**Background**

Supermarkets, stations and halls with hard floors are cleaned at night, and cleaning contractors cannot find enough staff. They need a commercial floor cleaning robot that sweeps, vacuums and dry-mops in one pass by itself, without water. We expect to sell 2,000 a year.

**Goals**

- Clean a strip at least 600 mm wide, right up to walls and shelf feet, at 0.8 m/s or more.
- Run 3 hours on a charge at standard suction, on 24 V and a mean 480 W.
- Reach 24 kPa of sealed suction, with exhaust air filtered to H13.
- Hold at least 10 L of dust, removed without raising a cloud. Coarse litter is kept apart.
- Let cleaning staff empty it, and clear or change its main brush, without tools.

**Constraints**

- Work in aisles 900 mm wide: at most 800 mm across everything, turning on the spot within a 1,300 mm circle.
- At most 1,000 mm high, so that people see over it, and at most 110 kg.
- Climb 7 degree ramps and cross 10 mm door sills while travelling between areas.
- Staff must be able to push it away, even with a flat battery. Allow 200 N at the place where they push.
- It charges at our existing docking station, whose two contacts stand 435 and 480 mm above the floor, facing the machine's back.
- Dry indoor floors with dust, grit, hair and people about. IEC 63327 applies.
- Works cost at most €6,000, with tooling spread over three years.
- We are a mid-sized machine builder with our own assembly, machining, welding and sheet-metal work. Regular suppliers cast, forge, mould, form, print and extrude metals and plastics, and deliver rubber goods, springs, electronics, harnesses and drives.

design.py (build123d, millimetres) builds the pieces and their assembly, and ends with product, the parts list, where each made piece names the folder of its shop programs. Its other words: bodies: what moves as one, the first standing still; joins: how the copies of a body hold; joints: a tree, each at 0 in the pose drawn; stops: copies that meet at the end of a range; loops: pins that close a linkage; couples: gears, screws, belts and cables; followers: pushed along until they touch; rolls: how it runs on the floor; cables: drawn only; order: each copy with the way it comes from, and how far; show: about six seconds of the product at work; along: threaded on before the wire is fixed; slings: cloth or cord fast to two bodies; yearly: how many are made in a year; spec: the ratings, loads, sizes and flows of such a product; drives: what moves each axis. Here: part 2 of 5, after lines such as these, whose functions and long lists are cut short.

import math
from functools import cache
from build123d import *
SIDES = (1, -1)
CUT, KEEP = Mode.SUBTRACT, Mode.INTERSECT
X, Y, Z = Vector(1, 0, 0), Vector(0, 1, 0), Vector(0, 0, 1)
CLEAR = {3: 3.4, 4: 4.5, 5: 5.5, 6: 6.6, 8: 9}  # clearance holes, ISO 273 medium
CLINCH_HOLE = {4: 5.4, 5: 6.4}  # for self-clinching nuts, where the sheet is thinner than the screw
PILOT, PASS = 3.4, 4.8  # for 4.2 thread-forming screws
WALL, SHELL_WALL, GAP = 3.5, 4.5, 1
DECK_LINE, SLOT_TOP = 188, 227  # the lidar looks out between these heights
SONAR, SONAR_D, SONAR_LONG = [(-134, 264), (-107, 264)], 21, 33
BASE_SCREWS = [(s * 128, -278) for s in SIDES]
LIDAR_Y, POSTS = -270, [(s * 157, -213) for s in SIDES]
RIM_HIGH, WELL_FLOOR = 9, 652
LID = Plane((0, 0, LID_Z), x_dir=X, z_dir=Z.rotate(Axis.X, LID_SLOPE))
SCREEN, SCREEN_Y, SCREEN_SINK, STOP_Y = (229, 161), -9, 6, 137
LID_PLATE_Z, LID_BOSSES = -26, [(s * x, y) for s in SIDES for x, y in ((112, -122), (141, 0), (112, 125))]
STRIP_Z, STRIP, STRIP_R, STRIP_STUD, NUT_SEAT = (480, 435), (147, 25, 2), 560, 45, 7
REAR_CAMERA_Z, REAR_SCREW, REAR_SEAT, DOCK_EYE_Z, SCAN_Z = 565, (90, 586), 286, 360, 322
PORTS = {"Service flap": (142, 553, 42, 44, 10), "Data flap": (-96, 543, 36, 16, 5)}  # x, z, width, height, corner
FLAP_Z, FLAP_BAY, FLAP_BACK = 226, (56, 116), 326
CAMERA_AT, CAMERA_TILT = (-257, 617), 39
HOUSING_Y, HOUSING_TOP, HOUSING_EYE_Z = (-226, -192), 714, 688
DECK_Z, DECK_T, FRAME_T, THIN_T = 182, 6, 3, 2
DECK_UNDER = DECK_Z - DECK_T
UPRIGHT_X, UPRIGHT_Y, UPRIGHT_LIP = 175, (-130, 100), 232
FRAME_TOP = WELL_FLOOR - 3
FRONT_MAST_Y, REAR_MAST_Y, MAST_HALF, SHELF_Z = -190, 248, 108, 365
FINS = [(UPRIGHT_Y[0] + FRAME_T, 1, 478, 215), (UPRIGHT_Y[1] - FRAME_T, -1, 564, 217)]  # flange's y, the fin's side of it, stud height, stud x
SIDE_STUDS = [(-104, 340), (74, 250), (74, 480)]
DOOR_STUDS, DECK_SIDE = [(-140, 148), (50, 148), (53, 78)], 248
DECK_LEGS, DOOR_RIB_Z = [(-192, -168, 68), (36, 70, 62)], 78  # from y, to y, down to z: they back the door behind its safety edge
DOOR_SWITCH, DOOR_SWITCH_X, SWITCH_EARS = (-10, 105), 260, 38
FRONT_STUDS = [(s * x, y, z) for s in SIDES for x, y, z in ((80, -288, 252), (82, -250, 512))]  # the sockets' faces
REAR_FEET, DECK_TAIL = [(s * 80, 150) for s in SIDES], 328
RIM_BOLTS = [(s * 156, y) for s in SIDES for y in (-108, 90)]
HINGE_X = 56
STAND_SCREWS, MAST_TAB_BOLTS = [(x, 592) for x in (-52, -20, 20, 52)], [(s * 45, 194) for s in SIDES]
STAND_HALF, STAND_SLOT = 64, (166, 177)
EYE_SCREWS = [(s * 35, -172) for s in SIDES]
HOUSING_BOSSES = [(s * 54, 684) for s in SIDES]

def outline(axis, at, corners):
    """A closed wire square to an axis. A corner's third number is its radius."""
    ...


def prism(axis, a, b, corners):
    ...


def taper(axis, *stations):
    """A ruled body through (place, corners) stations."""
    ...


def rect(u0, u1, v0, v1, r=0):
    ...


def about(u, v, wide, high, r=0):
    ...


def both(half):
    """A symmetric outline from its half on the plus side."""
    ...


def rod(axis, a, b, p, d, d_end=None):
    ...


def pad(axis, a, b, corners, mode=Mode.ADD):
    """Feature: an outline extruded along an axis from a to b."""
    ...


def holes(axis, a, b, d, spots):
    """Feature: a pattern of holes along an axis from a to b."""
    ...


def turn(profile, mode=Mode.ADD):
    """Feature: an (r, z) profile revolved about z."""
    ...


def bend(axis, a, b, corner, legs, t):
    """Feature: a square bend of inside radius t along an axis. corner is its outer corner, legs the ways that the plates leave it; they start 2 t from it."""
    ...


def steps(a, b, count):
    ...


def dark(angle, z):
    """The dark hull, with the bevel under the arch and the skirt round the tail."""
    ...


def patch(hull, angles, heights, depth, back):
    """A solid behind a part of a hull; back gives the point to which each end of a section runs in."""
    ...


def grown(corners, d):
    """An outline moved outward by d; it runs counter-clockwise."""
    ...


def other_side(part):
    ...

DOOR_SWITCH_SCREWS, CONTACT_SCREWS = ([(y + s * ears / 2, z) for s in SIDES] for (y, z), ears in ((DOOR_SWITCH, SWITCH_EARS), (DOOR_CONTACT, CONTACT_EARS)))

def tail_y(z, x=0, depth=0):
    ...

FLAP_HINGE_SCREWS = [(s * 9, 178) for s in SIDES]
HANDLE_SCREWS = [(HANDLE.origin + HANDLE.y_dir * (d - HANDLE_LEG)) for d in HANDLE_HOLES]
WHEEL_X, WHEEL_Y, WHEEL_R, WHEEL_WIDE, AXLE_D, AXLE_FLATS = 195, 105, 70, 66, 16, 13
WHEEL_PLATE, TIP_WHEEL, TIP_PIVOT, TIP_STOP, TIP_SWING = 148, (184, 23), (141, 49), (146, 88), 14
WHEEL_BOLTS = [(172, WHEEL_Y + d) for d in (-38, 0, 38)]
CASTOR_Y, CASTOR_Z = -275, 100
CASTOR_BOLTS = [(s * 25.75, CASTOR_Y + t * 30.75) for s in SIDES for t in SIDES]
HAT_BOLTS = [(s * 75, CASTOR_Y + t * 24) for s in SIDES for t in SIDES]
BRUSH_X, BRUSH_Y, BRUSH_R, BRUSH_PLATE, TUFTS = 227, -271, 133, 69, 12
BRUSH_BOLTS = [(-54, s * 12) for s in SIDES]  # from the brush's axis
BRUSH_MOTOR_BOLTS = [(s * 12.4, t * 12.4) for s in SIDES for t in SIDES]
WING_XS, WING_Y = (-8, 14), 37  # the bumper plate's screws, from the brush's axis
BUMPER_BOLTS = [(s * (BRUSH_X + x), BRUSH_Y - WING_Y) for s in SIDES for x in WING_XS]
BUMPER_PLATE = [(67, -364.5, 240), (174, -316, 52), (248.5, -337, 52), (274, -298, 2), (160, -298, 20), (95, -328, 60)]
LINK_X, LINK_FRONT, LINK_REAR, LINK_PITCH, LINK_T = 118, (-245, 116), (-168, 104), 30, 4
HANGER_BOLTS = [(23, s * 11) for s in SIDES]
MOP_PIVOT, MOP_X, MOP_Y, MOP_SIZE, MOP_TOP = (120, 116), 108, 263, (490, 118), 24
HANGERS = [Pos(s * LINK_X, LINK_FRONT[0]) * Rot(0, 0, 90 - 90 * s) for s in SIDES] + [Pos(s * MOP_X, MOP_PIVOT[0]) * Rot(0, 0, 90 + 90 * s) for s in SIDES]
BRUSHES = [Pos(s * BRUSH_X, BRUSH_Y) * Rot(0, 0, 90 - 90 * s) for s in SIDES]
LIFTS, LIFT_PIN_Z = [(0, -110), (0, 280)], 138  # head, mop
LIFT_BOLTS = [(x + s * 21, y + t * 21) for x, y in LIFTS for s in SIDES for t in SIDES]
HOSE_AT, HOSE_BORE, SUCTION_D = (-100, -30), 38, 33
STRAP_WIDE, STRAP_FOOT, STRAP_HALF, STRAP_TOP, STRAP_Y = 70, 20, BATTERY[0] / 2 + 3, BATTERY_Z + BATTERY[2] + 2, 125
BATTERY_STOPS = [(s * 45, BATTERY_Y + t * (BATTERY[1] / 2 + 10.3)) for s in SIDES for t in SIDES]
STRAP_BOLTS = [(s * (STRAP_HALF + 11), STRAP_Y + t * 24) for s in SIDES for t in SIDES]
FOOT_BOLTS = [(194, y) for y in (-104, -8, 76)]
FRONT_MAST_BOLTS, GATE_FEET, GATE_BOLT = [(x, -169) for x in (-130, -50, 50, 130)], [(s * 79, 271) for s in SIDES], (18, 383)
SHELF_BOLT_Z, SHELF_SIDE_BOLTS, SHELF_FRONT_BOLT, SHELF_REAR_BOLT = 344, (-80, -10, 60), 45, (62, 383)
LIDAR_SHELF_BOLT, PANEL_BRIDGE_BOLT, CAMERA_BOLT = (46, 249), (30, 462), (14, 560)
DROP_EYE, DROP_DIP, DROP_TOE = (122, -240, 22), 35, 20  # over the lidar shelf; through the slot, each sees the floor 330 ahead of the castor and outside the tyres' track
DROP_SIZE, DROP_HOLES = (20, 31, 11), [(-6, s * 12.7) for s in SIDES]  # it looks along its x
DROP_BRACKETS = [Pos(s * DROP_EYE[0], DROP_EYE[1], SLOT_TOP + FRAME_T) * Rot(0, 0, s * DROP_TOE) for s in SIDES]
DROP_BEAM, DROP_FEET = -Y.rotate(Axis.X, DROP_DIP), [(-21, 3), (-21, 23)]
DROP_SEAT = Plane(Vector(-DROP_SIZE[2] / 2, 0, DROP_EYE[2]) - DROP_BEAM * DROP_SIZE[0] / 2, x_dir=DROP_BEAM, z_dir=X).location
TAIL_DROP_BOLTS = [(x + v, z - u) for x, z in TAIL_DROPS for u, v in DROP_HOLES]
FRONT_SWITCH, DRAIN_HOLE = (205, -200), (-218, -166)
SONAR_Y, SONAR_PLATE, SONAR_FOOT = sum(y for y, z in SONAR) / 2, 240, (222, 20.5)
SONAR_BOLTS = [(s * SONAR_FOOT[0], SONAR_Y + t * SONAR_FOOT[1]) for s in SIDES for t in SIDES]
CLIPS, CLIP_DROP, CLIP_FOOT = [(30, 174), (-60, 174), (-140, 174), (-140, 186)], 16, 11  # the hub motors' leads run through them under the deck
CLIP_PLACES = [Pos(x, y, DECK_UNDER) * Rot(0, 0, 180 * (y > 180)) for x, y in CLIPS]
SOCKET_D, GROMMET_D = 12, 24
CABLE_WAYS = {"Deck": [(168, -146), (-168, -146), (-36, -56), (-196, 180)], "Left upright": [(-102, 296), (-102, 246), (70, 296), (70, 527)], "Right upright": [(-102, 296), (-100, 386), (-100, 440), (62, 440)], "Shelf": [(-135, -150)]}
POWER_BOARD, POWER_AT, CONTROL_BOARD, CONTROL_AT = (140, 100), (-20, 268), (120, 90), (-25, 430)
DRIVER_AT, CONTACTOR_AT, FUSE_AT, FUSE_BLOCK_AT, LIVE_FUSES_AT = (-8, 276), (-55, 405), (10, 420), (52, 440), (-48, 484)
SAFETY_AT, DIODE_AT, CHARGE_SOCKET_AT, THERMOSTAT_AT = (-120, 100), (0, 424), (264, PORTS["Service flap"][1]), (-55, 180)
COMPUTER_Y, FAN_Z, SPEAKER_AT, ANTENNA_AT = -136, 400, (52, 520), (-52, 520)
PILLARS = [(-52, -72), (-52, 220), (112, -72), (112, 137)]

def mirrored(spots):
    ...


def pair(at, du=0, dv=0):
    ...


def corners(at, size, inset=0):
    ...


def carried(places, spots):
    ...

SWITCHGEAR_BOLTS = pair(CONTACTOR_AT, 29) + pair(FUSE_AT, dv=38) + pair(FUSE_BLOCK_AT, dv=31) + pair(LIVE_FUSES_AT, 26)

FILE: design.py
def make_deck():
    t, edge, tail = DECK_T, DECK_SIDE - 2 * DECK_T, DECK_TAIL - 2 * DECK_T
    (front, a, front_low), (b, rear, rear_low) = DECK_LEGS
    with BuildPart() as deck:
        pad("z", DECK_UNDER, DECK_Z, both([(58, -328, 60), (140, -294, 30), (200, -294, 30), (235, -301, 12), (252, -283, 12), (252, -258, 20), (edge, -228, 20), (edge, 170, 60), (212, 258, 60), (145, tail, 10)]))
        for s in SIDES:
            bend("y", front, rear, (s * DECK_SIDE, DECK_Z), (-s, -1), t)
            pad("x", s * (DECK_SIDE - t), s * DECK_SIDE, [(front, DECK_Z - 2 * t), (front, front_low, 6), (a, front_low, 6), (a, 132, 6), (b, 132, 6), (b, rear_low, 8), (rear, rear_low, 8), (rear, DECK_Z - 2 * t)])
            holes("x", s * 240, s * 250, SOCKET_D, DOOR_STUDS)
            holes("x", s * 240, s * 250, 3, CONTACT_SCREWS)
            bend("x", s * 66, s * 140, (DECK_TAIL, DECK_Z), (-1, -1), t)
            pad("y", DECK_TAIL - t, DECK_TAIL, [(s * 66, DECK_Z - 2 * t), (s * 66, 136, 8), (s * 140, 136, 8), (s * 140, DECK_Z - 2 * t)])
        holes("y", 320, 330, SOCKET_D, REAR_FEET)
        holes("y", 320, 330, 3, TAIL_DROP_BOLTS)
        pad("z", 170, 190, rect(88, 211, -85, -26, 6), CUT)  # the roller's motor rises through here
        for d, spots in {6: mirrored(WHEEL_BOLTS) + HAT_BOLTS + carried(HANGERS, HANGER_BOLTS) + mirrored(FOOT_BOLTS) + FRONT_MAST_BOLTS + GATE_FEET, 5: carried(BRUSHES, BRUSH_BOLTS) + STRAP_BOLTS + BATTERY_STOPS,
                         4: LIFT_BOLTS + BASE_SCREWS + POSTS + SONAR_BOLTS + carried(CLIP_PLACES, [(0, -CLIP_FOOT)]), 3: pair(FRONT_SWITCH, SWITCH_EARS / 2),
                         56: [HOSE_AT], 15: [DRAIN_HOLE], GROMMET_D: LIFTS + CABLE_WAYS["Deck"]}.items():
            holes("z", 170, 190, d, spots)
    return deck.part


def upright(extra):
    """The left hand; extra: holes for what it carries."""
    t, (front, rear), x = FRAME_T, UPRIGHT_Y, UPRIGHT_X
    low, high = DECK_Z + 2 * t, FRAME_TOP - 2 * t
    with BuildPart() as plate:
        pad("x", x - t, x, [(front + 2 * t, low), (rear - 2 * t, low), (rear - 2 * t, 590, 3), (140, 606, 8), (140, high), (front + 2 * t, high)])
        bend("y", front + 12, rear - 12, (x - t, DECK_Z), (1, 1), t)
        pad("z", DECK_Z, DECK_Z + t, [(x + t, front + 12), (207, front + 12, 5), (207, rear - 12, 5), (x + t, rear - 12)])
        for y, way, top in ((front, 1, 488), (rear, -1, 576)):
            bend("z", 200, top, (x - t, y), (1, way), t)
            pad("y", y, y + way * t, [(x + t, 200), (UPRIGHT_LIP - 2 * t, 200, 5), (UPRIGHT_LIP - 2 * t, top - 72), (224.5, top - 52), (224.5, top, 4), (x + t, top)])
        for y, z in SIDE_STUDS:  # lips for the side panel's sockets
            edge, way = (front, 1) if y < 0 else (rear, -1)
            bend("z", z - 20, z + 20, (UPRIGHT_LIP, edge), (-1, way), t)
            pad("x", UPRIGHT_LIP - t, UPRIGHT_LIP, [(edge + way * 2 * t, z - 20), (y + way * 14, z - 20, 6), (y + way * 14, z + 20, 6), (edge + way * 2 * t, z + 20)])
        for a, b in ((front + 2 * t, -90), (72, 140)):  # tabs under the rim
            bend("y", a, b, (x, FRAME_TOP), (-1, -1), t)
            pad("z", FRAME_TOP - t, FRAME_TOP, [(x - 2 * t, a), (144, a, 5), (144, b, 5), (x - 2 * t, b)])
        holes("x", 225, 235, SOCKET_D, SIDE_STUDS)
        holes("z", 180, 186, CLEAR[6], FOOT_BOLTS)
        holes("z", 640, 650, CLINCH_HOLE[5], RIM_BOLTS)
        for y, way, z, at in FINS:
            holes("y", y - 4, y + 4, 4, [(at, z)])
        pad("x", x - 4, x + 1, rect(-85, 35, 520, 610, 20), CUT)
        for d, spots in [(CLEAR[5], [(y, SHELF_BOLT_Z) for y in SHELF_SIDE_BOLTS]), (CLEAR[6], [(p.Y, p.Z) for p in HANDLE_SCREWS]), *extra]:
            holes("x", x - 4, x + 1, d, spots)
    return plate.part


def make_left_upright():
    return upright([(GROMMET_D, CABLE_WAYS["Left upright"]), (3, corners(POWER_AT, POWER_BOARD, 5)), (CLINCH_HOLE[4], SWITCHGEAR_BOLTS)])


def make_right_upright():
    return other_side(upright([(GROMMET_D, CABLE_WAYS["Right upright"]), (3, corners(CONTROL_AT, CONTROL_BOARD, 5)), (CLINCH_HOLE[4], pair(DRIVER_AT, 72))]))


def make_shelf():
    t, side, front, rear = FRAME_T, UPRIGHT_X - FRAME_T, FRONT_MAST_Y + FRAME_T, REAR_MAST_Y
    skirt = lambda a, b: [(a, SHELF_Z - 2 * t), (a, SHELF_BOLT_Z - 11, 5), (b, SHELF_BOLT_Z - 11, 5), (b, SHELF_Z - 2 * t)]
    with BuildPart() as shelf:
        pad("z", SHELF_Z - t, SHELF_Z, rect(2 * t - side, side - 2 * t, front + 2 * t, rear - 2 * t, 20))
        for s in SIDES:
            bend("y", -110, 80, (s * side, SHELF_Z), (-s, -1), t)
            pad("x", s * (side - t), s * side, skirt(-110, 80))
        bend("x", -80, 80, (front, SHELF_Z), (1, -1), t)
        pad("y", front, front + t, skirt(-80, 80))
        bend("x", -80, 80, (rear, SHELF_Z - t), (-1, 1), t)  # turned up, so that the battery passes under it
        pad("y", rear - t, rear, both([(80, SHELF_Z + t), (80, SHELF_REAR_BOLT[1] + 11, 5)]))
        holes("y", front - 1, front + 4, CLINCH_HOLE[5], pair((0, SHELF_BOLT_Z), SHELF_FRONT_BOLT))
        holes("y", rear - 4, rear + 1, CLINCH_HOLE[5], mirrored([SHELF_REAR_BOLT, GATE_BOLT]))
        holes("x", -180, 180, CLINCH_HOLE[5], [(y, SHELF_BOLT_Z) for y in SHELF_SIDE_BOLTS])
        for d, spots in {CLINCH_HOLE[5]: PILLARS, CLINCH_HOLE[4]: pair((0, COMPUTER_Y), 83) + pair(SAFETY_AT, dv=63), 56: [HOSE_AT], GROMMET_D: CABLE_WAYS["Shelf"]}.items():
            holes("z", 360, 370, d, spots)
    return shelf.part


def make_front_mast():
    t, y = FRAME_T, FRONT_MAST_Y
    with BuildPart() as mast:
        pad("y", y, y + t, both([(150, DECK_Z + 2 * t), (150, 190), (231, 190, 3), (231, 238, 12), (92, 290, 30), (92, 530, 30), (36, 578, 10)]))
        bend("x", -150, 150, (y, DECK_Z), (1, 1), t)
        pad("z", DECK_Z, DECK_Z + t, [(-150, y + 2 * t), (-150, -157, 5), (150, -157, 5), (150, y + 2 * t)])
        holes("z", 180, 186, CLEAR[6], FRONT_MAST_BOLTS)
        for d, spots in {CLINCH_HOLE[5]: mirrored([LIDAR_SHELF_BOLT, PANEL_BRIDGE_BOLT]), CLINCH_HOLE[4]: mirrored([CAMERA_BOLT]) + [(s * 25, FAN_Z + s * 25) for s in SIDES], CLEAR[5]: pair((0, SHELF_BOLT_Z), SHELF_FRONT_BOLT), 56: [(0, FAN_Z)]}.items():
            holes("y", y - 1, y + 4, d, spots)
    return mast.part


def make_rear_mast():
    """It stands on the shelf's lip, over the battery's way out; its top is folded forward and down to carry the lid's stand."""
    t, y, half, neck, low = FRAME_T, REAR_MAST_Y, MAST_HALF, 70, STAND_SCREWS[0][1] - 11
    with BuildPart() as mast:
        pad("y", y, y + t, both([(half - 2 * t, SHELF_Z + t, 6), (half - 2 * t, 608, 6), (neck, 626, 6), (neck, FRAME_TOP - 2 * t)]))
        bend("x", -neck, neck, (y + t, FRAME_TOP), (-1, -1), t)
        pad("z", FRAME_TOP - t, FRAME_TOP, rect(-neck, neck, STAND_FACE + 2 * t, y - t))
        bend("x", -neck, neck, (STAND_FACE, FRAME_TOP), (1, -1), t)
        pad("y", STAND_FACE, STAND_FACE + t, both([(neck, FRAME_TOP - 2 * t), (neck, low, 6)]))
        for s in SIDES:
            bend("z", 380, 596, (s * half, y), (-s, 1), t)
            pad("x", s * (half - t), s * half, [(y + 2 * t, 380), (y + 26, 380, 6), (y + 26, 596, 6), (y + 2 * t, 596)])
        holes("x", half - 4, half + 1, 3, pair(CHARGE_SOCKET_AT, dv=18))
        holes("z", 640, 650, CLINCH_HOLE[5], MAST_TAB_BOLTS)
        holes("y", STAND_FACE - 1, STAND_FACE + 4, CLEAR[5], STAND_SCREWS)
        for d, spots in {CLINCH_HOLE[4]: mirrored([REAR_SCREW]) + pair(DIODE_AT, 31), 3: pair(SPEAKER_AT, dv=32) + pair(ANTENNA_AT, dv=28), CLEAR[5]: mirrored([SHELF_REAR_BOLT, GATE_BOLT]),
                         12: STAND_SCREWS}.items():  # the last let the stand's screws and their driver through
            holes("y", y - 1, y + 4, d, spots)
    return mast.part


def make_battery_gate():
    """It props the shelf behind the battery, astride the mop's actuator, and carries the line sensor."""
    t, y, inner, outer = FRAME_T, REAR_MAST_Y + FRAME_T, 60, 98
    with BuildPart() as gate:
        pad("y", y, y + t, both([(inner, 294, 12), (inner, DECK_Z + 2 * t), (outer, DECK_Z + 2 * t), (outer, 330, 20), (32, 364, 8), (32, GATE_BOLT[1] + 11, 6)]))
        for s in SIDES:
            bend("x", s * inner, s * outer, (y, DECK_Z), (1, 1), t)
            pad("z", DECK_Z, DECK_Z + t, [(s * inner, y + 2 * t), (s * inner, 282, 5), (s * outer, 282, 5), (s * outer, y + 2 * t)])
        holes("z", 180, 186, CLEAR[6], GATE_FEET)
        holes("y", y - 1, y + 4, CLEAR[5], mirrored([GATE_BOLT]))
        holes("y", y - 1, y + 4, 3, pair((0, SCAN_Z), 36))
    return gate.part


def make_bumper_plate():
    """It lies just inside the base cover's skirt, and takes a blow on the front safety edge to the brush brackets."""
    z = BRUSH_PLATE + LINK_T
    with BuildPart() as plate:
        pad("z", z, z + DECK_T, both(BUMPER_PLATE))
        holes("z", z - 1, z + 7, 5, BUMPER_BOLTS)
    return plate.part


def make_drop_bracket():
    """Under the sensor's eye, which looks along -y and down."""
    t, x, a, b = FRAME_T, -DROP_SIZE[2] / 2, -4, 30
    with BuildPart() as bracket:
        pad("x", x - t, x, [(a, 2 * t), (b, 2 * t), (b, 34, 8), (14, 49, 8), (a, 49, 5)])
        bend("y", a, b, (x, 0), (-1, 1), t)
        pad("z", 0, t, [(x - 2 * t, a), (x - 2 * t, b), (-28, b, 4), (-28, a, 4)])
        add([DROP_SEAT * rod("z", -t - 1, 1, p, 3) for p in DROP_HOLES], mode=CUT)
        holes("z", -1, t + 1, CLEAR[3], DROP_FEET)
    return bracket.part


def make_sonar_bracket():
    """Midway between its two sensors. They stay on it when the side panel is pulled off."""
    t, x, half, z = THIN_T, SONAR_PLATE, 28, SONAR[0][1]
    with BuildPart() as bracket:
        pad("x", x - t, x, both([(half, DECK_Z + 2 * t), (half, z + 14, 8)]))
        bend("y", -half, half, (x, DECK_Z), (-1, 1), t)
        pad("z", DECK_Z, DECK_Z + t, [(x - 2 * t, -half), (x - 2 * t, half), (214, half, 4), (214, -half, 4)])
        holes("x", x - 3, x + 1, 12.5, [(y - SONAR_Y, z) for y, z in SONAR])
        holes("z", 180, 186, CLEAR[4], [(SONAR_FOOT[0], s * SONAR_FOOT[1]) for s in SIDES])
    return bracket.part


def make_left_wheel_bracket():
    t, x = DECK_T, WHEEL_PLATE
    a, b = WHEEL_Y - 52, WHEEL_Y + 52
    with BuildPart() as bracket:
        pad("x", x - t, x, [(a, DECK_UNDER - 2 * t), (a, 80, 20), (86, 37, 20), (b, 37, 12), (b, DECK_UNDER - 2 * t)])
        bend("y", a, b, (x - t, DECK_UNDER), (1, -1), t)
        pad("z", DECK_UNDER - t, DECK_UNDER, [(x + t, a), (188, a, 6), (188, b, 6), (x + t, b)])
        holes("z", 165, 180, CLEAR[6], WHEEL_BOLTS)
        holes("x", x - t, x, 6, [TIP_PIVOT, TIP_STOP])
        seat = rod("x", x - t - 1, x + 1, (WHEEL_Y, WHEEL_R), AXLE_D + 0.1) + prism("x", x - t - 1, x + 1, rect(a, b, 0, WHEEL_R))
        add(seat & prism("x", x - t - 1, x + 1, about(WHEEL_Y, WHEEL_R, AXLE_FLATS + 0.3, 2 * WHEEL_R)), mode=CUT)  # a drop-out: the weight rests on its crown, and its flats take the motor's torque
    return bracket.part


def make_right_wheel_bracket():
    return other_side(make_left_wheel_bracket())


def make_tip_arm():
    """Round its pivot. It hangs on one end of its slot, gives 11 mm at the foot of a ramp so that the drive wheels keep their grip, and props the tail on the other end."""
    wheel, down = (Vector(*p) - Vector(*TIP_PIVOT) for p in (TIP_WHEEL, TIP_STOP))
    up = down.rotate(Axis.Z, -TIP_SWING)
    with BuildPart() as arm:
        with BuildSketch():
            Polygon((0, 0), wheel, up, down, align=None)
            offset(amount=11)
            SlotCenterPoint((up + down) / 2, down + (up - down).normalized() * 0.3, 8.6, mode=CUT)
        extrude(amount=LINK_T)
        holes("z", -1, 5, 10, [(0, 0)])
        holes("z", -1, 5, 6, [(wheel.X, wheel.Y)])
    return arm.part


def make_castor_bracket():
    t, half, a, b = LINK_T, 53, CASTOR_Y - 43, CASTOR_Y + 43
    with BuildPart() as hat:
        pad("z", CASTOR_Z, CASTOR_Z + t, rect(2 * t - half, half - 2 * t, a, b))
        for s in SIDES:
            bend("y", a, b, (s * half, CASTOR_Z), (-s, 1), t)
            pad("x", s * (half - t), s * half, rect(a, b, CASTOR_Z + 2 * t, DECK_UNDER - 2 * t))
            bend("y", a, b, (s * (half - t), DECK_UNDER), (s, -1), t)
            pad("z", DECK_UNDER - t, DECK_UNDER, [(s * (half + t), a), (s * 87, a, 10), (s * 87, b, 10), (s * (half + t), b)])
        holes("z", 95, 110, CLEAR[8], CASTOR_BOLTS)
        holes("z", 170, 180, CLEAR[6], HAT_BOLTS)
    return hat.part


def make_hanger():
    t, low = LINK_T, LINK_FRONT[1]
    with BuildPart() as hanger:
        pad("x", 0, t, [(-22, DECK_UNDER - 2 * t), (-22, 140, 20), (-11, low - 11, 10), (11, low - 11, 10), (22, 140, 20), (22, DECK_UNDER - 2 * t)])
        bend("y", -22, 22, (0, DECK_UNDER), (1, -1), t)
        pad("z", DECK_UNDER - t, DECK_UNDER, [(2 * t, -22), (34, -22, 5), (34, 22, 5), (2 * t, 22)])
        holes("x", -1, 5, 6, [(0, low), (0, low + LINK_PITCH)])
        holes("z", 170, 180, CLEAR[6], HANGER_BOLTS)
    return hanger.part


def make_brush_bracket():
    """Round the brush's axis."""
    t, web, half = LINK_T, -35, 25
    with BuildPart() as bracket:
        wing = [(web + 2 * t, half), (-22, half, 2), (-17, WING_Y + 9, 6), (half, WING_Y + 9, 8)]  # the front one carries the bumper plate
        pad("z", BRUSH_PLATE, BRUSH_PLATE + t, [(c[0], -c[1], *c[2:]) for c in wing] + wing[::-1])
        bend("y", -half, half, (web, BRUSH_PLATE), (1, 1), t)
        pad("x", web, web + t, rect(-half, half, BRUSH_PLATE + 2 * t, DECK_UNDER - 2 * t))
        bend("y", -half, half, (web + t, DECK_UNDER), (-1, -1), t)
        pad("z", DECK_UNDER - t, DECK_UNDER, [(web - t, -half), (-64, -half, 8), (-64, half, 8), (web - t, half)])
        holes("z", 65, 75, 22.3, [(0, 0)])
        holes("z", 65, 75, CLEAR[4], BRUSH_MOTOR_BOLTS)
        holes("z", 65, 75, CLEAR[5], [(x, s * WING_Y) for x in WING_XS for s in SIDES])
        holes("z", 170, 180, CLEAR[5], BRUSH_BOLTS)
    return bracket.part


def make_battery_strap():
    t, top, a, b = THIN_T, STRAP_TOP, STRAP_Y - STRAP_WIDE / 2, STRAP_Y + STRAP_WIDE / 2
    with BuildPart() as strap:
        pad("z", top, top + t, about(0, STRAP_Y, 2 * STRAP_HALF - 4 * t, STRAP_WIDE))
        for s in SIDES:
            x = s * STRAP_HALF
            bend("y", a, b, (x, top + t), (-s, -1), t)
            pad("x", x - s * t, x, rect(a, b, DECK_Z + 2 * t, top - t))
            bend("y", a, b, (x - s * t, DECK_Z), (s, 1), t)
            pad("z", DECK_Z, DECK_Z + t, rect(x + s * t, x + s * STRAP_FOOT, a, b))
        holes("z", 180, 186, CLEAR[5], STRAP_BOLTS)
    return strap.part


LIDAR_BOLTS = corners((0, LIDAR_Y), (48, 48))


def make_lidar_shelf():
    t, y, z = FRAME_T, FRONT_MAST_Y, SLOT_TOP
    stud_x, stud_y, stud_z = FRONT_STUDS[0]
    root = stud_y + 2 * t
    with BuildPart() as shelf:
        pad("z", z, z + t, both([(stud_x - 23, -310, 6), (stud_x - 23, root + 4, 2), (stud_x - 17, root + 4, 2), (stud_x - 17, root), (stud_x + 17, root), (stud_x + 17, root + 4, 2), (stud_x + 23, root + 4, 2), (stud_x + 23, -299, 4), (140, -285, 40), (190, -245, 60), (218, -208, 8), (218, y - 2 * t, 4)]))
        bend("x", -70, 70, (y, z), (-1, 1), t)
        pad("y", y - t, y, [(-70, z + 2 * t), (-70, 262, 6), (70, 262, 6), (70, z + 2 * t)])
        for s in SIDES:
            a, b = s * (stud_x - 17), s * (stud_x + 17)
            bend("x", a, b, (stud_y, z), (1, 1), t)
            pad("y", stud_y, stud_y + t, [(a, z + 2 * t), (a, stud_z + 14, 8), (b, stud_z + 14, 8), (b, z + 2 * t)])
        holes("y", stud_y - 1, stud_y + 4, SOCKET_D, pair((0, stud_z), stud_x))
        holes("y", y - 4, y + 1, CLEAR[5], mirrored([LIDAR_SHELF_BOLT]))
        beams = carried(DROP_BRACKETS, [(0, -(DROP_EYE[2] + t / 2) / math.tan(math.radians(DROP_DIP)))])
        for d, spots in {50: [(0, LIDAR_Y)], CLEAR[3]: LIDAR_BOLTS, CLEAR[4]: POSTS, 3: carried(DROP_BRACKETS, DROP_FEET), 18: beams}.items():
            holes("z", z - 1, z + 4, d, spots)
    return shelf.part


def make_panel_bridge():
    t, y, level = FRAME_T, FRONT_MAST_Y, 488
    stud_x, stud_y, stud_z = FRONT_STUDS[1]
    with BuildPart() as bridge:
        pad("y", y - t, y, [(-44, level - 2 * t), (-44, 450, 6), (44, 450, 6), (44, level - 2 * t)])
        bend("x", -44, 44, (y, level), (-1, -1), t)
        pad("z", level - t, level, both([(stud_x + 15, stud_y + 2 * t), (stud_x + 15, -228, 8), (50, y - 2 * t)]))
        bend("x", -stud_x - 15, stud_x + 15, (stud_y, level - t), (1, 1), t)
        pad("y", stud_y, stud_y + t, both([(stud_x + 15, level + t), (stud_x + 15, stud_z + 14, 8)]))
        holes("y", stud_y - 1, stud_y + 4, SOCKET_D, pair((0, stud_z), stud_x))
        holes("y", y - 4, y + 1, CLEAR[5], mirrored([PANEL_BRIDGE_BOLT]))
    return bridge.part


def kinked(a, corner, b, t, r):
    """The side view of a strip with one bend: a, corner and b lie on its outer face."""
    a, corner, b = Vector(*a), Vector(*corner), Vector(*b)
    u, v = (corner - a).normalized(), (b - corner).normalized()
    way = math.copysign(t, u.cross(v).Z)
    nu, nv = Z.cross(u) * way, Z.cross(v) * way
    inner = corner + (nu + nv) / (1 + u.dot(v))
    return [(a.X, a.Y), (corner.X, corner.Y, r + t), (b.X, b.Y), ((b + nv).X, (b + nv).Y), (inner.X, inner.Y, r), ((a + nu).X, (a + nu).Y)]


CAMERA_WAY = -Y.rotate(Axis.X, CAMERA_TILT)
FRONT_CAMERA = Plane(Vector(0, *CAMERA_AT) - CAMERA_WAY * 29, x_dir=X, z_dir=CAMERA_WAY)  # the camera's back


def make_camera_bracket():
    t, back, up = THIN_T, FRONT_CAMERA.origin - CAMERA_WAY * THIN_T, FRONT_CAMERA.y_dir
    corner, tip = back + up * ((FRONT_MAST_Y - back.Y) / up.Y), back + up * 7
    with BuildPart() as bracket:
        pad("x", -28, 28, kinked((FRONT_MAST_Y, CAMERA_BOLT[1] - 10), (corner.Y, corner.Z), (tip.Y, tip.Z), t, t))
        holes("y", FRONT_MAST_Y - 3, FRONT_MAST_Y + 1, CLEAR[4], mirrored([CAMERA_BOLT]))
        add([FRONT_CAMERA * rod("z", -3, 1, p, CLEAR[3]) for p in pair((0, 0), 20)], mode=CUT)
    return bracket.part


def make_eye_bracket():
    t, y = FRAME_T, HOUSING_Y[1]
    with BuildPart() as bracket:
        pad("y", y, y + t, both([(62, WELL_FLOOR + 2 * t), (62, 699, 8)]))
        for s in SIDES:
            bend("x", s * 18, s * 52, (y, WELL_FLOOR), (1, 1), t)
            pad("z", WELL_FLOOR, WELL_FLOOR + t, [(s * 18, y + 2 * t), (s * 18, -166, 4), (s * 52, -166, 4), (s * 52, y + 2 * t)])
        holes("z", 650, 660, CLINCH_HOLE[4], EYE_SCREWS)
        for d, spots in {PASS: HOUSING_BOSSES, CLEAR[3]: pair((0, HOUSING_EYE_Z), 20), 12: [(0, HOUSING_EYE_Z)]}.items():
            holes("y", y - 1, y + 4, d, spots)
    return bracket.part


LID_HINGE = dict(long=60, r=6, offset=7, t=3, reach=30, hole_at=21, pitch=36)
HINGE_LOCAL = (178, LID_PLATE_Z - FRAME_T - LID_HINGE["offset"])
HINGE = LID.from_local_coords((0, *HINGE_LOCAL))
STAND_FACE = HINGE.Y - LID_HINGE["offset"]
HINGE_BOLTS = mirrored([(HINGE_X + s * LID_HINGE["pitch"] / 2, 0) for s in SIDES])


def make_hinge_stand():
    """It drops through the rim's slot, and is screwed to the rear mast from behind."""
    t, y = FRAME_T, STAND_FACE - FRAME_T
    with BuildPart() as stand:
        pad("y", y, y + t, both([(STAND_HALF, STAND_SCREWS[0][1] - 11, 8), (STAND_HALF, 690, 40), (88, 760, 20), (88, HINGE.Z - 11, 5), (26, HINGE.Z - 11, 5), (20, 745, 10)]))
        holes("y", y - 1, y + 4, CLINCH_HOLE[5], STAND_SCREWS)
        holes("y", y - 1, y + 4, CLINCH_HOLE[4], [(x, HINGE.Z - LID_HINGE["hole_at"]) for x, _ in HINGE_BOLTS])
    return stand.part


def make_lid_plate():
    """In the lid's frame; it clamps the screen."""
    with BuildPart() as plate:
        pad("z", LID_PLATE_Z - FRAME_T, LID_PLATE_Z, both([(122, -132, 8), (150, -40, 30), (150, 40, 30), (124, 136, 10), (90, HINGE_LOCAL[0] - 4, 8)]))
        pad("z", -30, -20, about(0, SCREEN_Y, 206, 138, 15), CUT)
        for d, spots in {PASS: LID_BOSSES, 22.3: [(0, STOP_Y)], CLINCH_HOLE[4]: [(x, HINGE_LOCAL[0] - LID_HINGE["hole_at"]) for x, _ in HINGE_BOLTS]}.items():
            holes("z", -30, -20, d, spots)
    return plate.part


FLAP_HINGE = dict(long=36, r=4, offset=4.5, t=2, reach=18, hole_at=12, pitch=18)
FLAP_AXIS = (FLAP_BACK + FLAP_HINGE["offset"], FLAP_HINGE_SCREWS[0][1] + FLAP_HINGE["hole_at"])
FLAP_FACE = FLAP_BACK + 2 * FLAP_HINGE["offset"]


def make_rear_flap():
    with BuildPart() as flap:
        pad("x", -25, 25, kinked((FLAP_FACE, FLAP_AXIS[1] - FLAP_HINGE["offset"] + FLAP_HINGE["t"]), (FLAP_FACE, 260), (FLAP_FACE + 17, 282), FRAME_T, FRAME_T))
        fillet([e for e in flap.edges().filter_by(GeomType.LINE) if e.center().Z > 278 and abs(e.length - FRAME_T) < 0.01], 9)
        add([prism("y", 330, 345, rect(s * 19, s * 30, 180, 205)) for s in SIDES], mode=CUT)
        holes("y", 330, 340, 3, pair((0, FLAP_AXIS[1] + FLAP_HINGE["hole_at"]), FLAP_HINGE["pitch"] / 2))
    return flap.part


def make_charging_strip():
    """Its back touches y = 0."""
    with BuildPart() as strip:
        add(rod("z", -20, 20, (0, -STRIP_R), 2 * (STRIP_R + STRIP[2])) - rod("z", -20, 20, (0, -STRIP_R), 2 * STRIP_R))
        add(taper("y", (-STRIP_R / 2, about(0, 0, STRIP[0] / 2, STRIP[1], 4)), (STRIP_R / 2, about(0, 0, STRIP[0] * 1.5, STRIP[1], 4))), mode=KEEP)
    return strip.part


@cache
def port_form(name, depth):
    x, z, wide, high, r = PORTS[name]
    mid = 180 - math.degrees(math.atan2(x / 243, tail_y(z, x) / 306))
    return patch(dark, steps(mid - 10, mid + 10, 8), steps(z - 32 - depth, z + 32 + depth, 4), depth, lambda p: (p[0] + math.copysign(depth, p[0] - x), 200 - depth))


def port_flap(name):
    x, z, wide, high, r = PORTS[name]
    with BuildPart() as flap:
        add(port_form(name, -0.5))
        add(port_form(name, WALL), mode=CUT)
        add(taper("y", (250, about(x, z, wide - 0.5, high - 0.5, r - 0.25)), (320, about(x, z, wide + 1.5, high + 1.5, r + 0.75))), mode=KEEP)
    return flap.part


def make_service_flap():
    return port_flap("Service flap")


def make_data_flap():
    return port_flap("Data flap")


ROLLER, ROLLER_R, ROLLER_HALF, CORE_R, SHAFT_AF = (-120, 44), 44, 200, 22, 14
HEAD_HALF, HEAD_FRONT, HEAD_REAR, HEAD_TOP, HEAD_FLOOR, HEAD_WALL, PLATE_T = 203, -174, 30, 104, 22, 2.5, 3
HEAD_SILL, SPILL_Z = 12, 52  # the lowest edge of metal, and the ramp's crest, over which litter is thrown
RAMP_R, RAMP_FROM, RAMP_TO = 45.6, 51, 77  # the ramp wraps the roller; angles from straight down, rearward
LIP_R, LIP_ANGLE, LIP, LIP_T = 45.3, 35, (-8.5, 26), 2  # the lip leads from the floor onto the ramp, along a tangent: from, to


def round_roller(angle, r, along=0):
    """A (y, z) point r from the roller's axis, and along the tangent from there."""
    s, c = math.sin(math.radians(angle)), math.cos(math.radians(angle))
    return ROLLER[0] + r * s + along * c, ROLLER[1] - r * c + along * s


CREST = (SPILL_Z - round_roller(RAMP_TO, RAMP_R)[1]) / math.sin(math.radians(RAMP_TO))
SPILL_Y = round(round_roller(RAMP_TO, RAMP_R, CREST)[0])
LIP_SEAT = Plane((-1, *round_roller(LIP_ANGLE, LIP_R + LIP_T)), x_dir=X, z_dir=Z.rotate(Axis.X, LIP_ANGLE))
FLAP_T, FLAP_HEM, FLAP_TOP, FLAP_CLAMP = 2, 3.5, 43, 10
FLAP_BOLTS = [(x, FLAP_TOP - FLAP_CLAMP / 2) for x in steps(-180, 180, 4)]
GAUGE_X, GAUGE_WHEEL, GAUGE_WEAR, GAUGE_WEB, GAUGE_BOLTS = 70, (-222, 22), 4, (44, 66), pair((0, 53), 40)
CAP_DOWELS, CAP_SCREWS = [(-108, 98), (-183, 61)], [(-184, 46), (-92, 93)]
CORE_PORTS = pair((0, 0), 12.2, 12.2)
YOKE_WEB, YOKE_TOP = (26, 54), 20
ARCH_HALF, ARCH_FOOT, PIN_D = 9, 24, 6
HEAD_PORTS = [(-168, 62, 200), (-168, 28, 300), (-77, 98, 270), (-59, 17.9, 315), (24, 98, 225)]  # y, z, the way the slit opens

BELT_PITCH, BELT_TEETH, BELT_WIDE, PULLEY_TEETH, BELT_SPAN, BELT_X = 3, 100, 9, (40, 16), 107.39, 223.5
MOTOR_Z = 130
MOTOR = (ROLLER[0] + math.sqrt(BELT_SPAN**2 - (MOTOR_Z - ROLLER[1]) ** 2), MOTOR_Z)
JOURNAL_D, IDLER_D, SEAT_D = 12.01, 11.99, 27.99  # m5, g6 and N7: the drive bearing locates the shaft, and the idler journal floats in its ring
GUARD_WIDE, CAP_WIDE, GUARD_T, IDLER_LONG = 3.5, 5.7, 2.2, 14  # the roller's cap stops 0.8 short of its bearing
BEARING_BORE, BEARING_D, BEARING_WIDE, JOURNAL, PULLEY_SEAT, SHAFT_END = 12, 28, 8, 13, 9.98, 37
HOUSING_SPIGOT, HOUSING_FLANGE, HOUSING_NOSE, HOUSING_BORE, BOLT_CIRCLE, BOLT_ANGLE = (32, 2.5), (50, 5), (33, 9), 22, 21, 53  # (diameter, length)
HOUSING_BOLTS = [(ROLLER[0] + BOLT_CIRCLE * math.cos(math.radians(BOLT_ANGLE + a)), ROLLER[1] + BOLT_CIRCLE * math.sin(math.radians(BOLT_ANGLE + a))) for a in (0, 120, 240)]
GUARD = [(-150, 16, 22), (-90, 16, 22), (-28, 112, 20), (-28, 146, 16), (-84, 146, 16), (-150, 62, 22)]
GUARD_BOLTS, GUARD_TOP = [(-55, 57), (-135, 94)], 240
BRIDGE_Y = (-134, -85)
BRIDGE_BOLTS, LUG_BOLTS, SPIGOT_BOLTS = pair(LIFTS[0], 90), pair((21, LIFTS[0][1]), dv=(ARCH_HALF + ARCH_FOOT) / 2), pair(HOSE_AT, 31)
LINK_LONG = math.dist(LINK_FRONT, LINK_REAR)
LINK_DIP = math.degrees(math.asin((LINK_FRONT[1] - LINK_REAR[1]) / LINK_LONG))
TRAY, TRAY_SPILL = (-199.5, 200, SPILL_Y + 4, HEAD_REAR - 4, HEAD_FLOOR + HEAD_WALL, 92.5), SPILL_Z - 2


def make_head_housing():
    w, floor = HEAD_WALL, HEAD_FLOOR + HEAD_WALL
    lip = lambda along, under: round_roller(LIP_ANGLE, LIP_R + under, along)
    nose, jaw = LIP_R * math.tan(math.radians(RAMP_FROM - LIP_ANGLE)), 2 * LIP_T
    heel, back = (HEAD_FLOOR - lip(0, jaw)[1]) / math.sin(math.radians(LIP_ANGLE)), math.degrees(math.acos((ROLLER[1] - floor) / (RAMP_R + w)))
    with BuildPart() as housing:
        with BuildSketch(Plane.YZ) as section:
            add(Face(outline("z", 0, [(HEAD_FRONT, HEAD_FLOOR), (HEAD_FRONT + w, HEAD_FLOOR), (HEAD_FRONT + w, 65, 2), (-135, HEAD_TOP - w, 2), (HEAD_REAR - w, HEAD_TOP - w), (HEAD_REAR - w, floor, 1), (SPILL_Y + 8, floor), (SPILL_Y + 8, HEAD_FLOOR),
                                      (HEAD_REAR, HEAD_FLOOR, 3), (HEAD_REAR, HEAD_TOP, 3), (-136, HEAD_TOP, 4), (HEAD_FRONT, 66, 4)][::-1])))
            with BuildLine():  # the ramp, with the slot that holds the lip
                RadiusArc(round_roller(RAMP_TO, RAMP_R), round_roller(RAMP_FROM, RAMP_R), RAMP_R)
                Polyline(round_roller(RAMP_FROM, RAMP_R), lip(nose, 0), lip(LIP[1], 0), lip(LIP[1], LIP_T), lip(LIP[1] - 5, LIP_T), lip(LIP[1] - 5, jaw), lip(heel, jaw), (SPILL_Y + 8, HEAD_FLOOR), (SPILL_Y + 8, floor), round_roller(back, RAMP_R + w))
                RadiusArc(round_roller(back, RAMP_R + w), round_roller(RAMP_TO, RAMP_R + w), -RAMP_R - w)
                Polyline(round_roller(RAMP_TO, RAMP_R + w), round_roller(RAMP_TO, RAMP_R + w, CREST), round_roller(RAMP_TO, RAMP_R, CREST), round_roller(RAMP_TO, RAMP_R))
            make_face()
            for y, z, way in HEAD_PORTS:  # open screw ports
                with Locations(Pos(y, z) * Rot(0, 0, way)):
                    Circle(4.2 + 0.6 * (z < HEAD_FLOOR))
                    Circle(PILOT / 2, mode=CUT)
                    Rectangle(4.3 + 0.6 * (z < HEAD_FLOOR), 1.8, align=(Align.MIN, Align.CENTER), mode=CUT)
        extrude(amount=HEAD_HALF, both=True)
        holes("z", HEAD_TOP - w - 0.01, HEAD_TOP + 1, CLINCH_HOLE[5], BRIDGE_BOLTS + LUG_BOLTS + SPIGOT_BOLTS)
        holes("z", HEAD_TOP - w - 0.01, HEAD_TOP + 1, SUCTION_D, [HOSE_AT])
        holes("y", HEAD_FRONT - 1, HEAD_FRONT + w + 0.01, CLINCH_HOLE[4], FLAP_BOLTS)
        holes("y", HEAD_FRONT - 1, HEAD_FRONT + w + 0.01, CLINCH_HOLE[5], GAUGE_BOLTS)
    return housing.part


PLATE_BROW = [(-137, HEAD_TOP + 2, 5), (HEAD_FRONT - 2, 67, 5)]
PLATE_CHIN = [(HEAD_FRONT - 2, HEAD_FLOOR - 1, 3), (-150, HEAD_SILL, 20)]
PLATE_EAR = [(-192, 67, 5), (-192, 38, 5), (HEAD_FRONT - 2, 33, 3)]


def make_drive_plate():
    x, (y, z) = HEAD_HALF, MOTOR
    with BuildPart() as plate:
        pad("x", x, x + PLATE_T, [*PLATE_CHIN, (-52, HEAD_SILL, 3), (-46, HEAD_FLOOR, 3), (HEAD_REAR + 1, HEAD_FLOOR, 3), (HEAD_REAR + 1, HEAD_TOP + 2, 3), (y + 27, HEAD_TOP + 2, 5), (y + 27, z + 20, 16), (y - 28, z + 20, 16), (-116, HEAD_TOP + 2, 5), *PLATE_BROW])
        for d, spots in {PASS: [p[:2] for p in HEAD_PORTS], 3: HOUSING_BOLTS + GUARD_BOLTS, 32.2: [ROLLER], 22.5: [MOTOR], 5.5: pair(MOTOR, 18)}.items():  # the motor's holes are wide, to tighten the belt
            holes("x", x - 1, x + 4, d, spots)
    return plate.part


def make_idler_plate():
    """It stays on the housing; the roller comes out through it."""
    x, edge, sill = -HEAD_HALF, TRAY[2] - 1.5, TRAY[4] - 0.5
    with BuildPart() as plate:
        pad("x", x - PLATE_T, x, [*PLATE_EAR, (HEAD_FRONT - 2, 20, 3), (ROLLER[0], 20), (ROLLER[0], HEAD_SILL), (-52, HEAD_SILL, 3), (-52, sill, 3), (edge, sill, 1), (edge, HEAD_TOP + 2, 3), *PLATE_BROW])
        for d, spots in {PASS: [p[:2] for p in HEAD_PORTS[:4]], 2 * ROLLER_R + 3: [ROLLER], 4: CAP_DOWELS, CLINCH_HOLE[5]: CAP_SCREWS}.items():
            holes("x", x - 4, x + 1, d, spots)
        fillet([e for e in plate.edges().filter_by(Axis.X) if e.center().Z < HEAD_FLOOR and abs(math.dist(tuple(e.center())[1:], ROLLER) - ROLLER_R - 1.5) < 0.01], 1)
    return plate.part


def make_idler_cap():
    """It carries the idler bearing, sits on two dowels, and comes off by two thumb screws."""
    x, edge = -HEAD_HALF - PLATE_T, TRAY[2] - 1.5
    with BuildPart() as cap:
        pad("x", x - PLATE_T, x, [*PLATE_EAR, *PLATE_CHIN, (edge, HEAD_SILL, 3), (edge, HEAD_TOP + 2, 3), *PLATE_BROW])
        for d, spots in {9.5: [p[:2] for p in HEAD_PORTS[:3]], 3: HOUSING_BOLTS, 32.2: [ROLLER], 4.1: CAP_DOWELS, CLEAR[5]: CAP_SCREWS}.items():
            holes("x", x - 4, x + 1, d, spots)
    return cap.part


def make_bearing_housing():
    """Its flange lies on z = 0; the seat takes a 6001 bearing."""
    (spigot, deep), (flange, thick), (nose_d, high), floor = HOUSING_SPIGOT, HOUSING_FLANGE, HOUSING_NOSE, BEARING_WIDE - HOUSING_SPIGOT[1]
    with BuildPart() as housing:
        turn([(d / 2, z) for d, z in [(SEAT_D, 0.4 - deep), (SEAT_D + 0.8, -deep), (spigot - 0.8, -deep), (spigot, 0.4 - deep), (spigot, 0), (flange, 0), (flange, thick), (nose_d, thick), (nose_d, high), (HOUSING_BORE, high), (HOUSING_BORE, floor), (SEAT_D, floor)]])
        with PolarLocations(BOLT_CIRCLE, 3):
            Cylinder(CLEAR[3] / 2, 20, mode=CUT)
    return housing.part


def make_roller_shaft():
    """Along z, the pulley's end up."""
    half = ROLLER_HALF
    with BuildPart() as shaft:
        with BuildSketch():
            RegularPolygon(SHAFT_AF / 2, 6, major_radius=False)
        extrude(amount=half, both=True)
        journal = lambda d, long: [(0, 0), (d, 0), (d, long - 0.5), (d - 1, long)]
        turn([(d / 2, half + z) for d, z in journal(JOURNAL_D, JOURNAL) + [(PULLEY_SEAT, JOURNAL), (PULLEY_SEAT, SHAFT_END - 0.5), (PULLEY_SEAT - 1, SHAFT_END), (0, SHAFT_END)]])
        turn([(d / 2, -half - z) for d, z in journal(IDLER_D, IDLER_LONG) + [(0, IDLER_LONG)]])
    return shaft.part


STRIP_FOOT = (14.5, 17.5, 8, 4)  # a brush strip's foot: from, to (radii), width, neck


def make_roller_core():
    low, high, wide, neck = STRIP_FOOT
    with BuildPart() as core:
        with BuildSketch() as section:
            Circle(CORE_R)
            Circle(CORE_R - 2, mode=CUT)
            Circle(10.5)
            with PolarLocations(0, 4):
                add(Face(outline("z", 0, [(8, -1.2), (low - 2.2, -1.2), (low - 2.2, -wide / 2 - 2.2), (20, -wide / 2 - 2.2), (20, wide / 2 + 2.2), (low - 2.2, wide / 2 + 2.2), (low - 2.2, 1.2), (8, 1.2)])))
                add(Face(outline("z", 0, [(low - 0.15, -wide / 2 - 0.2), (high + 0.15, -wide / 2 - 0.2), (high + 0.15, -neck / 2 - 0.2), (24, -neck / 2 - 0.2), (24, neck / 2 + 0.2), (high + 0.15, neck / 2 + 0.2), (high + 0.15, wide / 2 + 0.2), (low - 0.15, wide / 2 + 0.2)])), mode=CUT)
            fillet([v for v in section.vertices() if abs(Vector(v).length - CORE_R + 2) < 0.01], 1)
            for u, v in CORE_PORTS:  # open screw ports for its cap
                with Locations(Pos(u, v) * Rot(0, 0, math.degrees(math.atan2(-v, -u)))):
                    Circle(3.4)
                    Rectangle(3.6, 6.8, align=(Align.MAX, Align.CENTER))
                    Circle(1.15, mode=CUT)
                    Rectangle(3.5, 1.2, align=(Align.MIN, Align.CENTER), mode=CUT)
            RegularPolygon(SHAFT_AF / 2 + 0.1, 6, major_radius=False, mode=CUT)
        extrude(amount=ROLLER_HALF, both=True)
    return core.part


def make_brush_strip():
    low, high, wide, neck = STRIP_FOOT
    half, count = ROLLER_HALF - 0.2, 57
    with BuildPart() as strip:
        pad("z", -half, half, rect(low, high, -wide / 2, wide / 2))
        comb = [p for z in steps(2.4 - half, half - 2.4, count - 1) for p in ((CORE_R + 2, z - 2), (ROLLER_R - 0.1, z - 2.4), (ROLLER_R - 0.1, z + 2.4), (CORE_R + 2, z + 2))]
        pad("y", -neck / 2, neck / 2, [(high, -half), *comb, (high, half)])
    return strip.part


def guard_profile(wide):
    return [(6.1, 0), (28, 0), (27.95, GUARD_T), (8.1, GUARD_T), (8, wide), (6.1, wide)]


def make_thread_guard():
    """Closes the strips' slots, and spaces the roller from its drive bearing."""
    with BuildPart() as guard:
        turn(guard_profile(GUARD_WIDE))
    return guard.part


def make_roller_cap():
    """The same at the idler end; it is screwed to the core, and the roller is pulled off its hexagon by it."""
    with BuildPart() as cap:
        turn(guard_profile(CAP_WIDE))
        holes("z", -1, 3, CLEAR[3], CORE_PORTS)
    return cap.part


def guard_form(depth):
    x = HEAD_HALF + PLATE_T
    return taper("x", (x - depth, grown(GUARD, -depth)), (GUARD_TOP - depth, grown(GUARD, -depth - 0.7)))


def make_belt_guard():
    x = HEAD_HALF + PLATE_T
    with BuildPart() as guard:
        add(guard_form(0))
        add([rod("x", x, x + 2.5, p, 17, 16.8) for p in GUARD_BOLTS])
        add(guard_form(2), mode=CUT)
        holes("x", x - 1, x + 3, CLEAR[3], GUARD_BOLTS)
    return guard.part


def make_head_bridge():
    t, (a, b), (y, z) = LINK_T, BRIDGE_Y, LINK_REAR
    edge, root = LINK_X + t, HEAD_TOP + 2 * t
    with BuildPart() as bridge:
        pad("z", HEAD_TOP, HEAD_TOP + t, rect(2 * t - edge, edge - 2 * t, a, b))
        for s in SIDES:
            bend("y", a, b, (s * edge, HEAD_TOP), (-s, 1), t)
            pad("x", s * LINK_X, s * edge, [(a - 6, root, 2), (b, root), (b, 128, 5), (-150, z + LINK_PITCH + 11, 20), (y - 11, z + LINK_PITCH + 11, 10), (y - 11, z - 11, 10), (-156, z - 11, 8)])
        holes("x", -130, 130, 6, [(y, z), (y, z + LINK_PITCH)])
        holes("z", 100, 110, CLEAR[5], BRIDGE_BOLTS + LUG_BOLTS)
    return bridge.part


def make_lift_lug():
    """An arch that hangs on the actuator's pin. It is open below, so the head stands on its gauge wheels and rides up over a sill by itself."""
    t, y, z, top = LINK_T, LIFTS[0][1], HEAD_TOP + LINK_T, LIFT_PIN_Z + PIN_D / 2
    half = [(ARCH_HALF, top, 2), (ARCH_HALF, z + 2 * t), (ARCH_FOOT, z + 2 * t), (ARCH_FOOT, 132, 5), (13, top + 7, 6)]
    with BuildPart() as lug:
        pad("x", -t / 2, t / 2, [(y + c[0], *c[1:]) for c in both(half)])
        for s in SIDES:
            a, b = y + s * ARCH_HALF, y + s * ARCH_FOOT
            bend("y", a, b, (-t / 2, z), (1, 1), t)
            pad("z", z, z + t, [(1.5 * t, a), (31, a, 4), (31, b, 4), (1.5 * t, b)])
        holes("z", z - 1, z + 5, CLEAR[5], LUG_BOLTS)
    return lug.part


def make_link():
    with BuildPart() as link:
        with BuildSketch():
            SlotCenterPoint((LINK_LONG / 2, 0), (0, 0), 20)
        extrude(amount=LINK_T)
        holes("z", -1, 5, 10, [(0, 0), (LINK_LONG, 0)])
    return link.part


def make_link_yoke():
    """Both upper links in one, so that the head cannot roll; its front pivot is the x axis, and it reaches along y."""
    t, edge, (a, b) = LINK_T, LINK_X + 2 * LINK_T + 1, YOKE_WEB
    root = YOKE_TOP - 2 * t
    with BuildPart() as yoke:
        pad("z", YOKE_TOP - t, YOKE_TOP, rect(2 * t - edge, edge - 2 * t, a, b))
        for s in SIDES:
            bend("y", a, b, (s * edge, YOKE_TOP), (-s, -1), t)
            pad("x", s * (edge - t), s * edge, [(-10, -10, 9.9), (LINK_LONG + 10, -10, 9.9), (LINK_LONG + 10, 10, 9.9), (b, 10, 1), (b, root), (a, root), (a, 10, 1), (-10, 10, 9.9)])
        holes("x", -edge - 1, edge + 1, 10, [(0, 0), (LINK_LONG, 0)])
    return yoke.part


def make_gauge_bracket():
    """Its two wheels set how deep the bristles press; as these wear, the pins are clamped higher in their slots."""
    t, (y, z), (low, high), face = LINK_T, GAUGE_WHEEL, GAUGE_WEB, HEAD_FRONT
    with BuildPart() as bracket:
        pad("y", face - t, face, rect(2 * t - GAUGE_X, GAUGE_X - 2 * t, low, high))
        for s in SIDES:
            bend("z", low, high, (s * GAUGE_X, face), (-s, -1), t)
            pad("x", s * (GAUGE_X - t), s * GAUGE_X, [(face - 2 * t, high), (y + 16, high, 20), (y - 10, z + 18, 20), (y - 10, z - 10, 8), (y + 10, z - 10, 8), (y + 24, low, 8), (face - 2 * t, low)])
        pad("x", -GAUGE_X - 1, GAUGE_X + 1, rect(y - 3.2, y + 3.2, z - 3.1, z + GAUGE_WEAR + 3.1, 3.1), CUT)
        holes("y", face - 5, face + 1, CLEAR[5], GAUGE_BOLTS)
    return bracket.part


def make_hose_spigot():
    with BuildPart() as spigot:
        pad("z", 0, 2.5, about(0, 0, 78, 44, 14))
        add(rod("z", 2, 30, (0, 0), HOSE_BORE + 2.5, HOSE_BORE + 1.8))
        add(rod("z", -1, 31, (0, 0), 33.8, 33.1), mode=CUT)
        holes("z", -1, 4, CLEAR[5], pair((0, 0), 31))
    return spigot.part


def tray_form(depth):
    x0, x1, y0, y1, z0, z1 = TRAY
    box = lambda d, r: rect(-HEAD_HALF - 3.4 + d, x1 - d, y0 + d, y1 - d, r)
    return taper("z", (z0 + depth, box(depth + 0.9, 3.5 - depth)), (z1 + 20 + depth, box(depth - 0.25, 3.5 - depth)))


def tray_mouth(more=0):
    """The low front wall, toward the roller."""
    return prism("y", SPILL_Y - 20, TRAY[2] + 6, [(-190 - more, TRAY_SPILL - more, 8), (188 + more, TRAY_SPILL - more, 8), (194 + more, 130), (-196 - more, 130)])


def make_litter_tray():
    x0, x1, y0, y1, z0, z1 = TRAY
    x = -HEAD_HALF
    with BuildPart() as tray:
        add(tray_form(0))
        pad("z", z1, 150, about(0, 0, 600, 600), CUT)
        add(taper("z", (z0, rect(x - 2.45, x - 0.85, y0 - 0.2, y1 + 3)), (z1, rect(x - 3.45, x - 0.02, y0 - 0.9, y1 + 3.7))))  # its end closes the bay
        add(taper("z", (z1, rect(x - 3.45, x - 0.02, y0 - 0.9, y1 + 3.7)), (HEAD_TOP, rect(x - 3.25, x - 0.2, y0 - 0.7, y1 + 3.5))))
        add(taper("z", (45, rect(x - 22, x - 2, -23, -21.2)), (z1, rect(x - 24, x - 2, -23.5, -20.7))))  # a fin to pull it by
        add([tray_form(2), tray_mouth()], mode=CUT)
    return tray.part


def make_floor_lip():
    """Flat; its y runs up the slope."""
    with BuildPart() as lip:
        pad("z", 0, LIP_T, rect(1.2 - HEAD_HALF, HEAD_HALF - 1.2, *LIP))
    return lip.part


def make_front_flap():
    """It leaves the air a slit along the floor, and its fingers fold back over litter; the ends rise to let the side brushes' tufts by."""
    half, y = HEAD_HALF - 0.2, HEAD_FRONT - FLAP_T
    with BuildPart() as flap:
        pad("y", y, HEAD_FRONT, both([(114, FLAP_HEM, 40), (half, 18, 2), (half, FLAP_TOP, 2)]))
        add([prism("y", y - 1, HEAD_FRONT + 1, rect(x - 1, x + 1, 0, HEAD_FLOOR - 2, 0.9)) for x in steps(-135, 135, 6)], mode=CUT)
        holes("y", y - 1, HEAD_FRONT + 1, CLEAR[4], FLAP_BOLTS)
    return flap.part


def make_flap_strip():
    y = HEAD_FRONT - FLAP_T
    with BuildPart() as strip:
        pad("y", y - THIN_T, y, rect(-ROLLER_HALF, ROLLER_HALF, FLAP_TOP - FLAP_CLAMP, FLAP_TOP, 2))
        holes("y", y - 3, y + 1, CLEAR[4], FLAP_BOLTS)
    return strip.part


def make_side_skirt():
    """Flat, round the roller's axis; it closes the gap under a side plate."""
    hem, band = 1 - ROLLER[1], HEAD_SILL - 0.5 - ROLLER[1]
    with BuildPart() as skirt:
        with BuildSketch():
            Circle(ROLLER_R + 1)
            Circle(29.5, mode=CUT)
            add(Face(outline("z", 0, rect(-50, 50, band, -10))), mode=KEEP)
            add(Face(outline("z", 0, [(-39, band), (-39, band - 2), (-16, hem, 10), (46, hem, 2), (46, band, 2)])))
        extrude(amount=FLAP_T)
    return skirt.part


# ---- Side brushes and mop ----
HUB_TOP, HUB_SEAT, TUFT_ROOT, TUFT_D = 66.2, 44, (11, 47.8), 4
TUFT_SLOPE, TUFT_SET, TUFT_TIP = 25, 20, (BRUSH_R - 0.6, 1.92)  # straight, a tuft would reach 9 under the floor, which bends it
TUFT = Plane((TUFT_ROOT[0], 0, TUFT_ROOT[1]), x_dir=Y, z_dir=X.rotate(Axis.Y, TUFT_SLOPE))


def d_shaft(z0, z1, play=0, play_above=None):
    flat = lambda more: rect(3 + more / 2, 6, -5, 5)
    return rod("z", z0, z1, (0, 0), 8 + play, play_above and 8 + play_above) - taper("z", (z0, flat(play)), (z1, flat(play_above or play)))


def hub_blank():
    with BuildPart() as hub:
        turn([(4.6, 28), (19, 28, 3), (28, 56), (31, 56), (31, 59), (24.8, 59), (16.2, 32), (8, 32), (7.4, HUB_TOP), (0, HUB_TOP), (0, HUB_SEAT - 4), (4.4, HUB_SEAT - 4)])
        turn([(11.4, 31), (14.1, 31), (13.9, 53), (11.6, 53)])  # each tuft passes through this ring too
        add(d_shaft(HUB_SEAT, HUB_TOP + 1, 0.2, 0.62), mode=CUT)
        holes("z", 35, 50, CLEAR[4], [(0, 0)])
    return hub.part


def make_brush_hub():
    with BuildPart() as hub:
        add(hub_blank())
        add([Rot(0, 0, k * 360 / TUFTS) * TUFT.location * rod("z", -1, 17, (0, 0), TUFT_D) for k in range(TUFTS)], mode=CUT)
    return hub.part


def make_tuft():
    """As it lies on the floor."""
    with BuildPart() as tuft:
        with BuildLine() as path:
            Line((0, 0, 0), (0, 0, TUFT_SET))
            TangentArc((0, 0, TUFT_SET), TUFT.to_local_coords(Vector(TUFT_TIP[0], 0, TUFT_TIP[1])), tangent=Z)
        with BuildSketch():
            Circle(TUFT_D / 2 - 0.03)
        sweep(path=path.line)
    return tuft.part


def washer(outer, inner, t):
    with BuildPart() as disc:
        turn(rect(inner / 2, outer / 2, 0, t))
    return disc.part


def make_felt_seal():
    return washer(25, 7.7, 4)


MOP_BOLTS, MOP_BASE, MOP_CROWN, MOP_END = corners((0, MOP_Y), (150, 26)), 13, 4.5, 80  # the last: how far the pad's soft ends go beyond the plate


def mop_section():
    half = MOP_SIZE[1] / 2 - 11
    return [(MOP_Y + s * y, z) for s, way in ((1, 1), (-1, -1)) for y, z in [(half, MOP_BASE), (half, MOP_BASE + 2), (half - 8, MOP_BASE + 2), (half - 17, MOP_TOP)][::way]]


def make_mop_plate():
    half = MOP_SIZE[0] / 2 - 0.5
    with BuildPart() as plate:
        pad("x", -half, half, mop_section())
        for s in SIDES:
            pad("x", -half, half, [(MOP_Y + s * 1, MOP_BASE + 2), (MOP_Y + s * 37, MOP_BASE + 2), (MOP_Y + s * 32, MOP_TOP - MOP_CROWN), (MOP_Y + s * 1, MOP_TOP - MOP_CROWN)], CUT)
        holes("z", MOP_TOP - MOP_CROWN - 0.01, MOP_TOP + 1, PILOT, MOP_BOLTS)
        holes("z", MOP_TOP - MOP_CROWN - 0.01, MOP_TOP + 1, CLEAR[5], [LIFTS[1]])  # room for the eye bolt's tip
    return plate.part


def make_mop_pad():
    half = MOP_SIZE[0] / 2
    with BuildPart() as cloth:
        pad("x", -half, half, about(MOP_Y, (MOP_TOP - 0.4) / 2, MOP_SIZE[1], MOP_TOP - 0.4, 10))
        pad("x", -half, half, mop_section(), CUT)
        a, b = MOP_Y - MOP_SIZE[1] / 2, MOP_Y + MOP_SIZE[1] / 2
        for s in SIDES:  # soft ends, which reach past the bumper; they are low enough to slide in under the plate
            pad("x", s * half, s * (half + MOP_END), [(a, 0, 10), (b, 0, 10), (b, MOP_BASE - 1, 1), (a, MOP_BASE - 1, 1)])
    return cloth.part
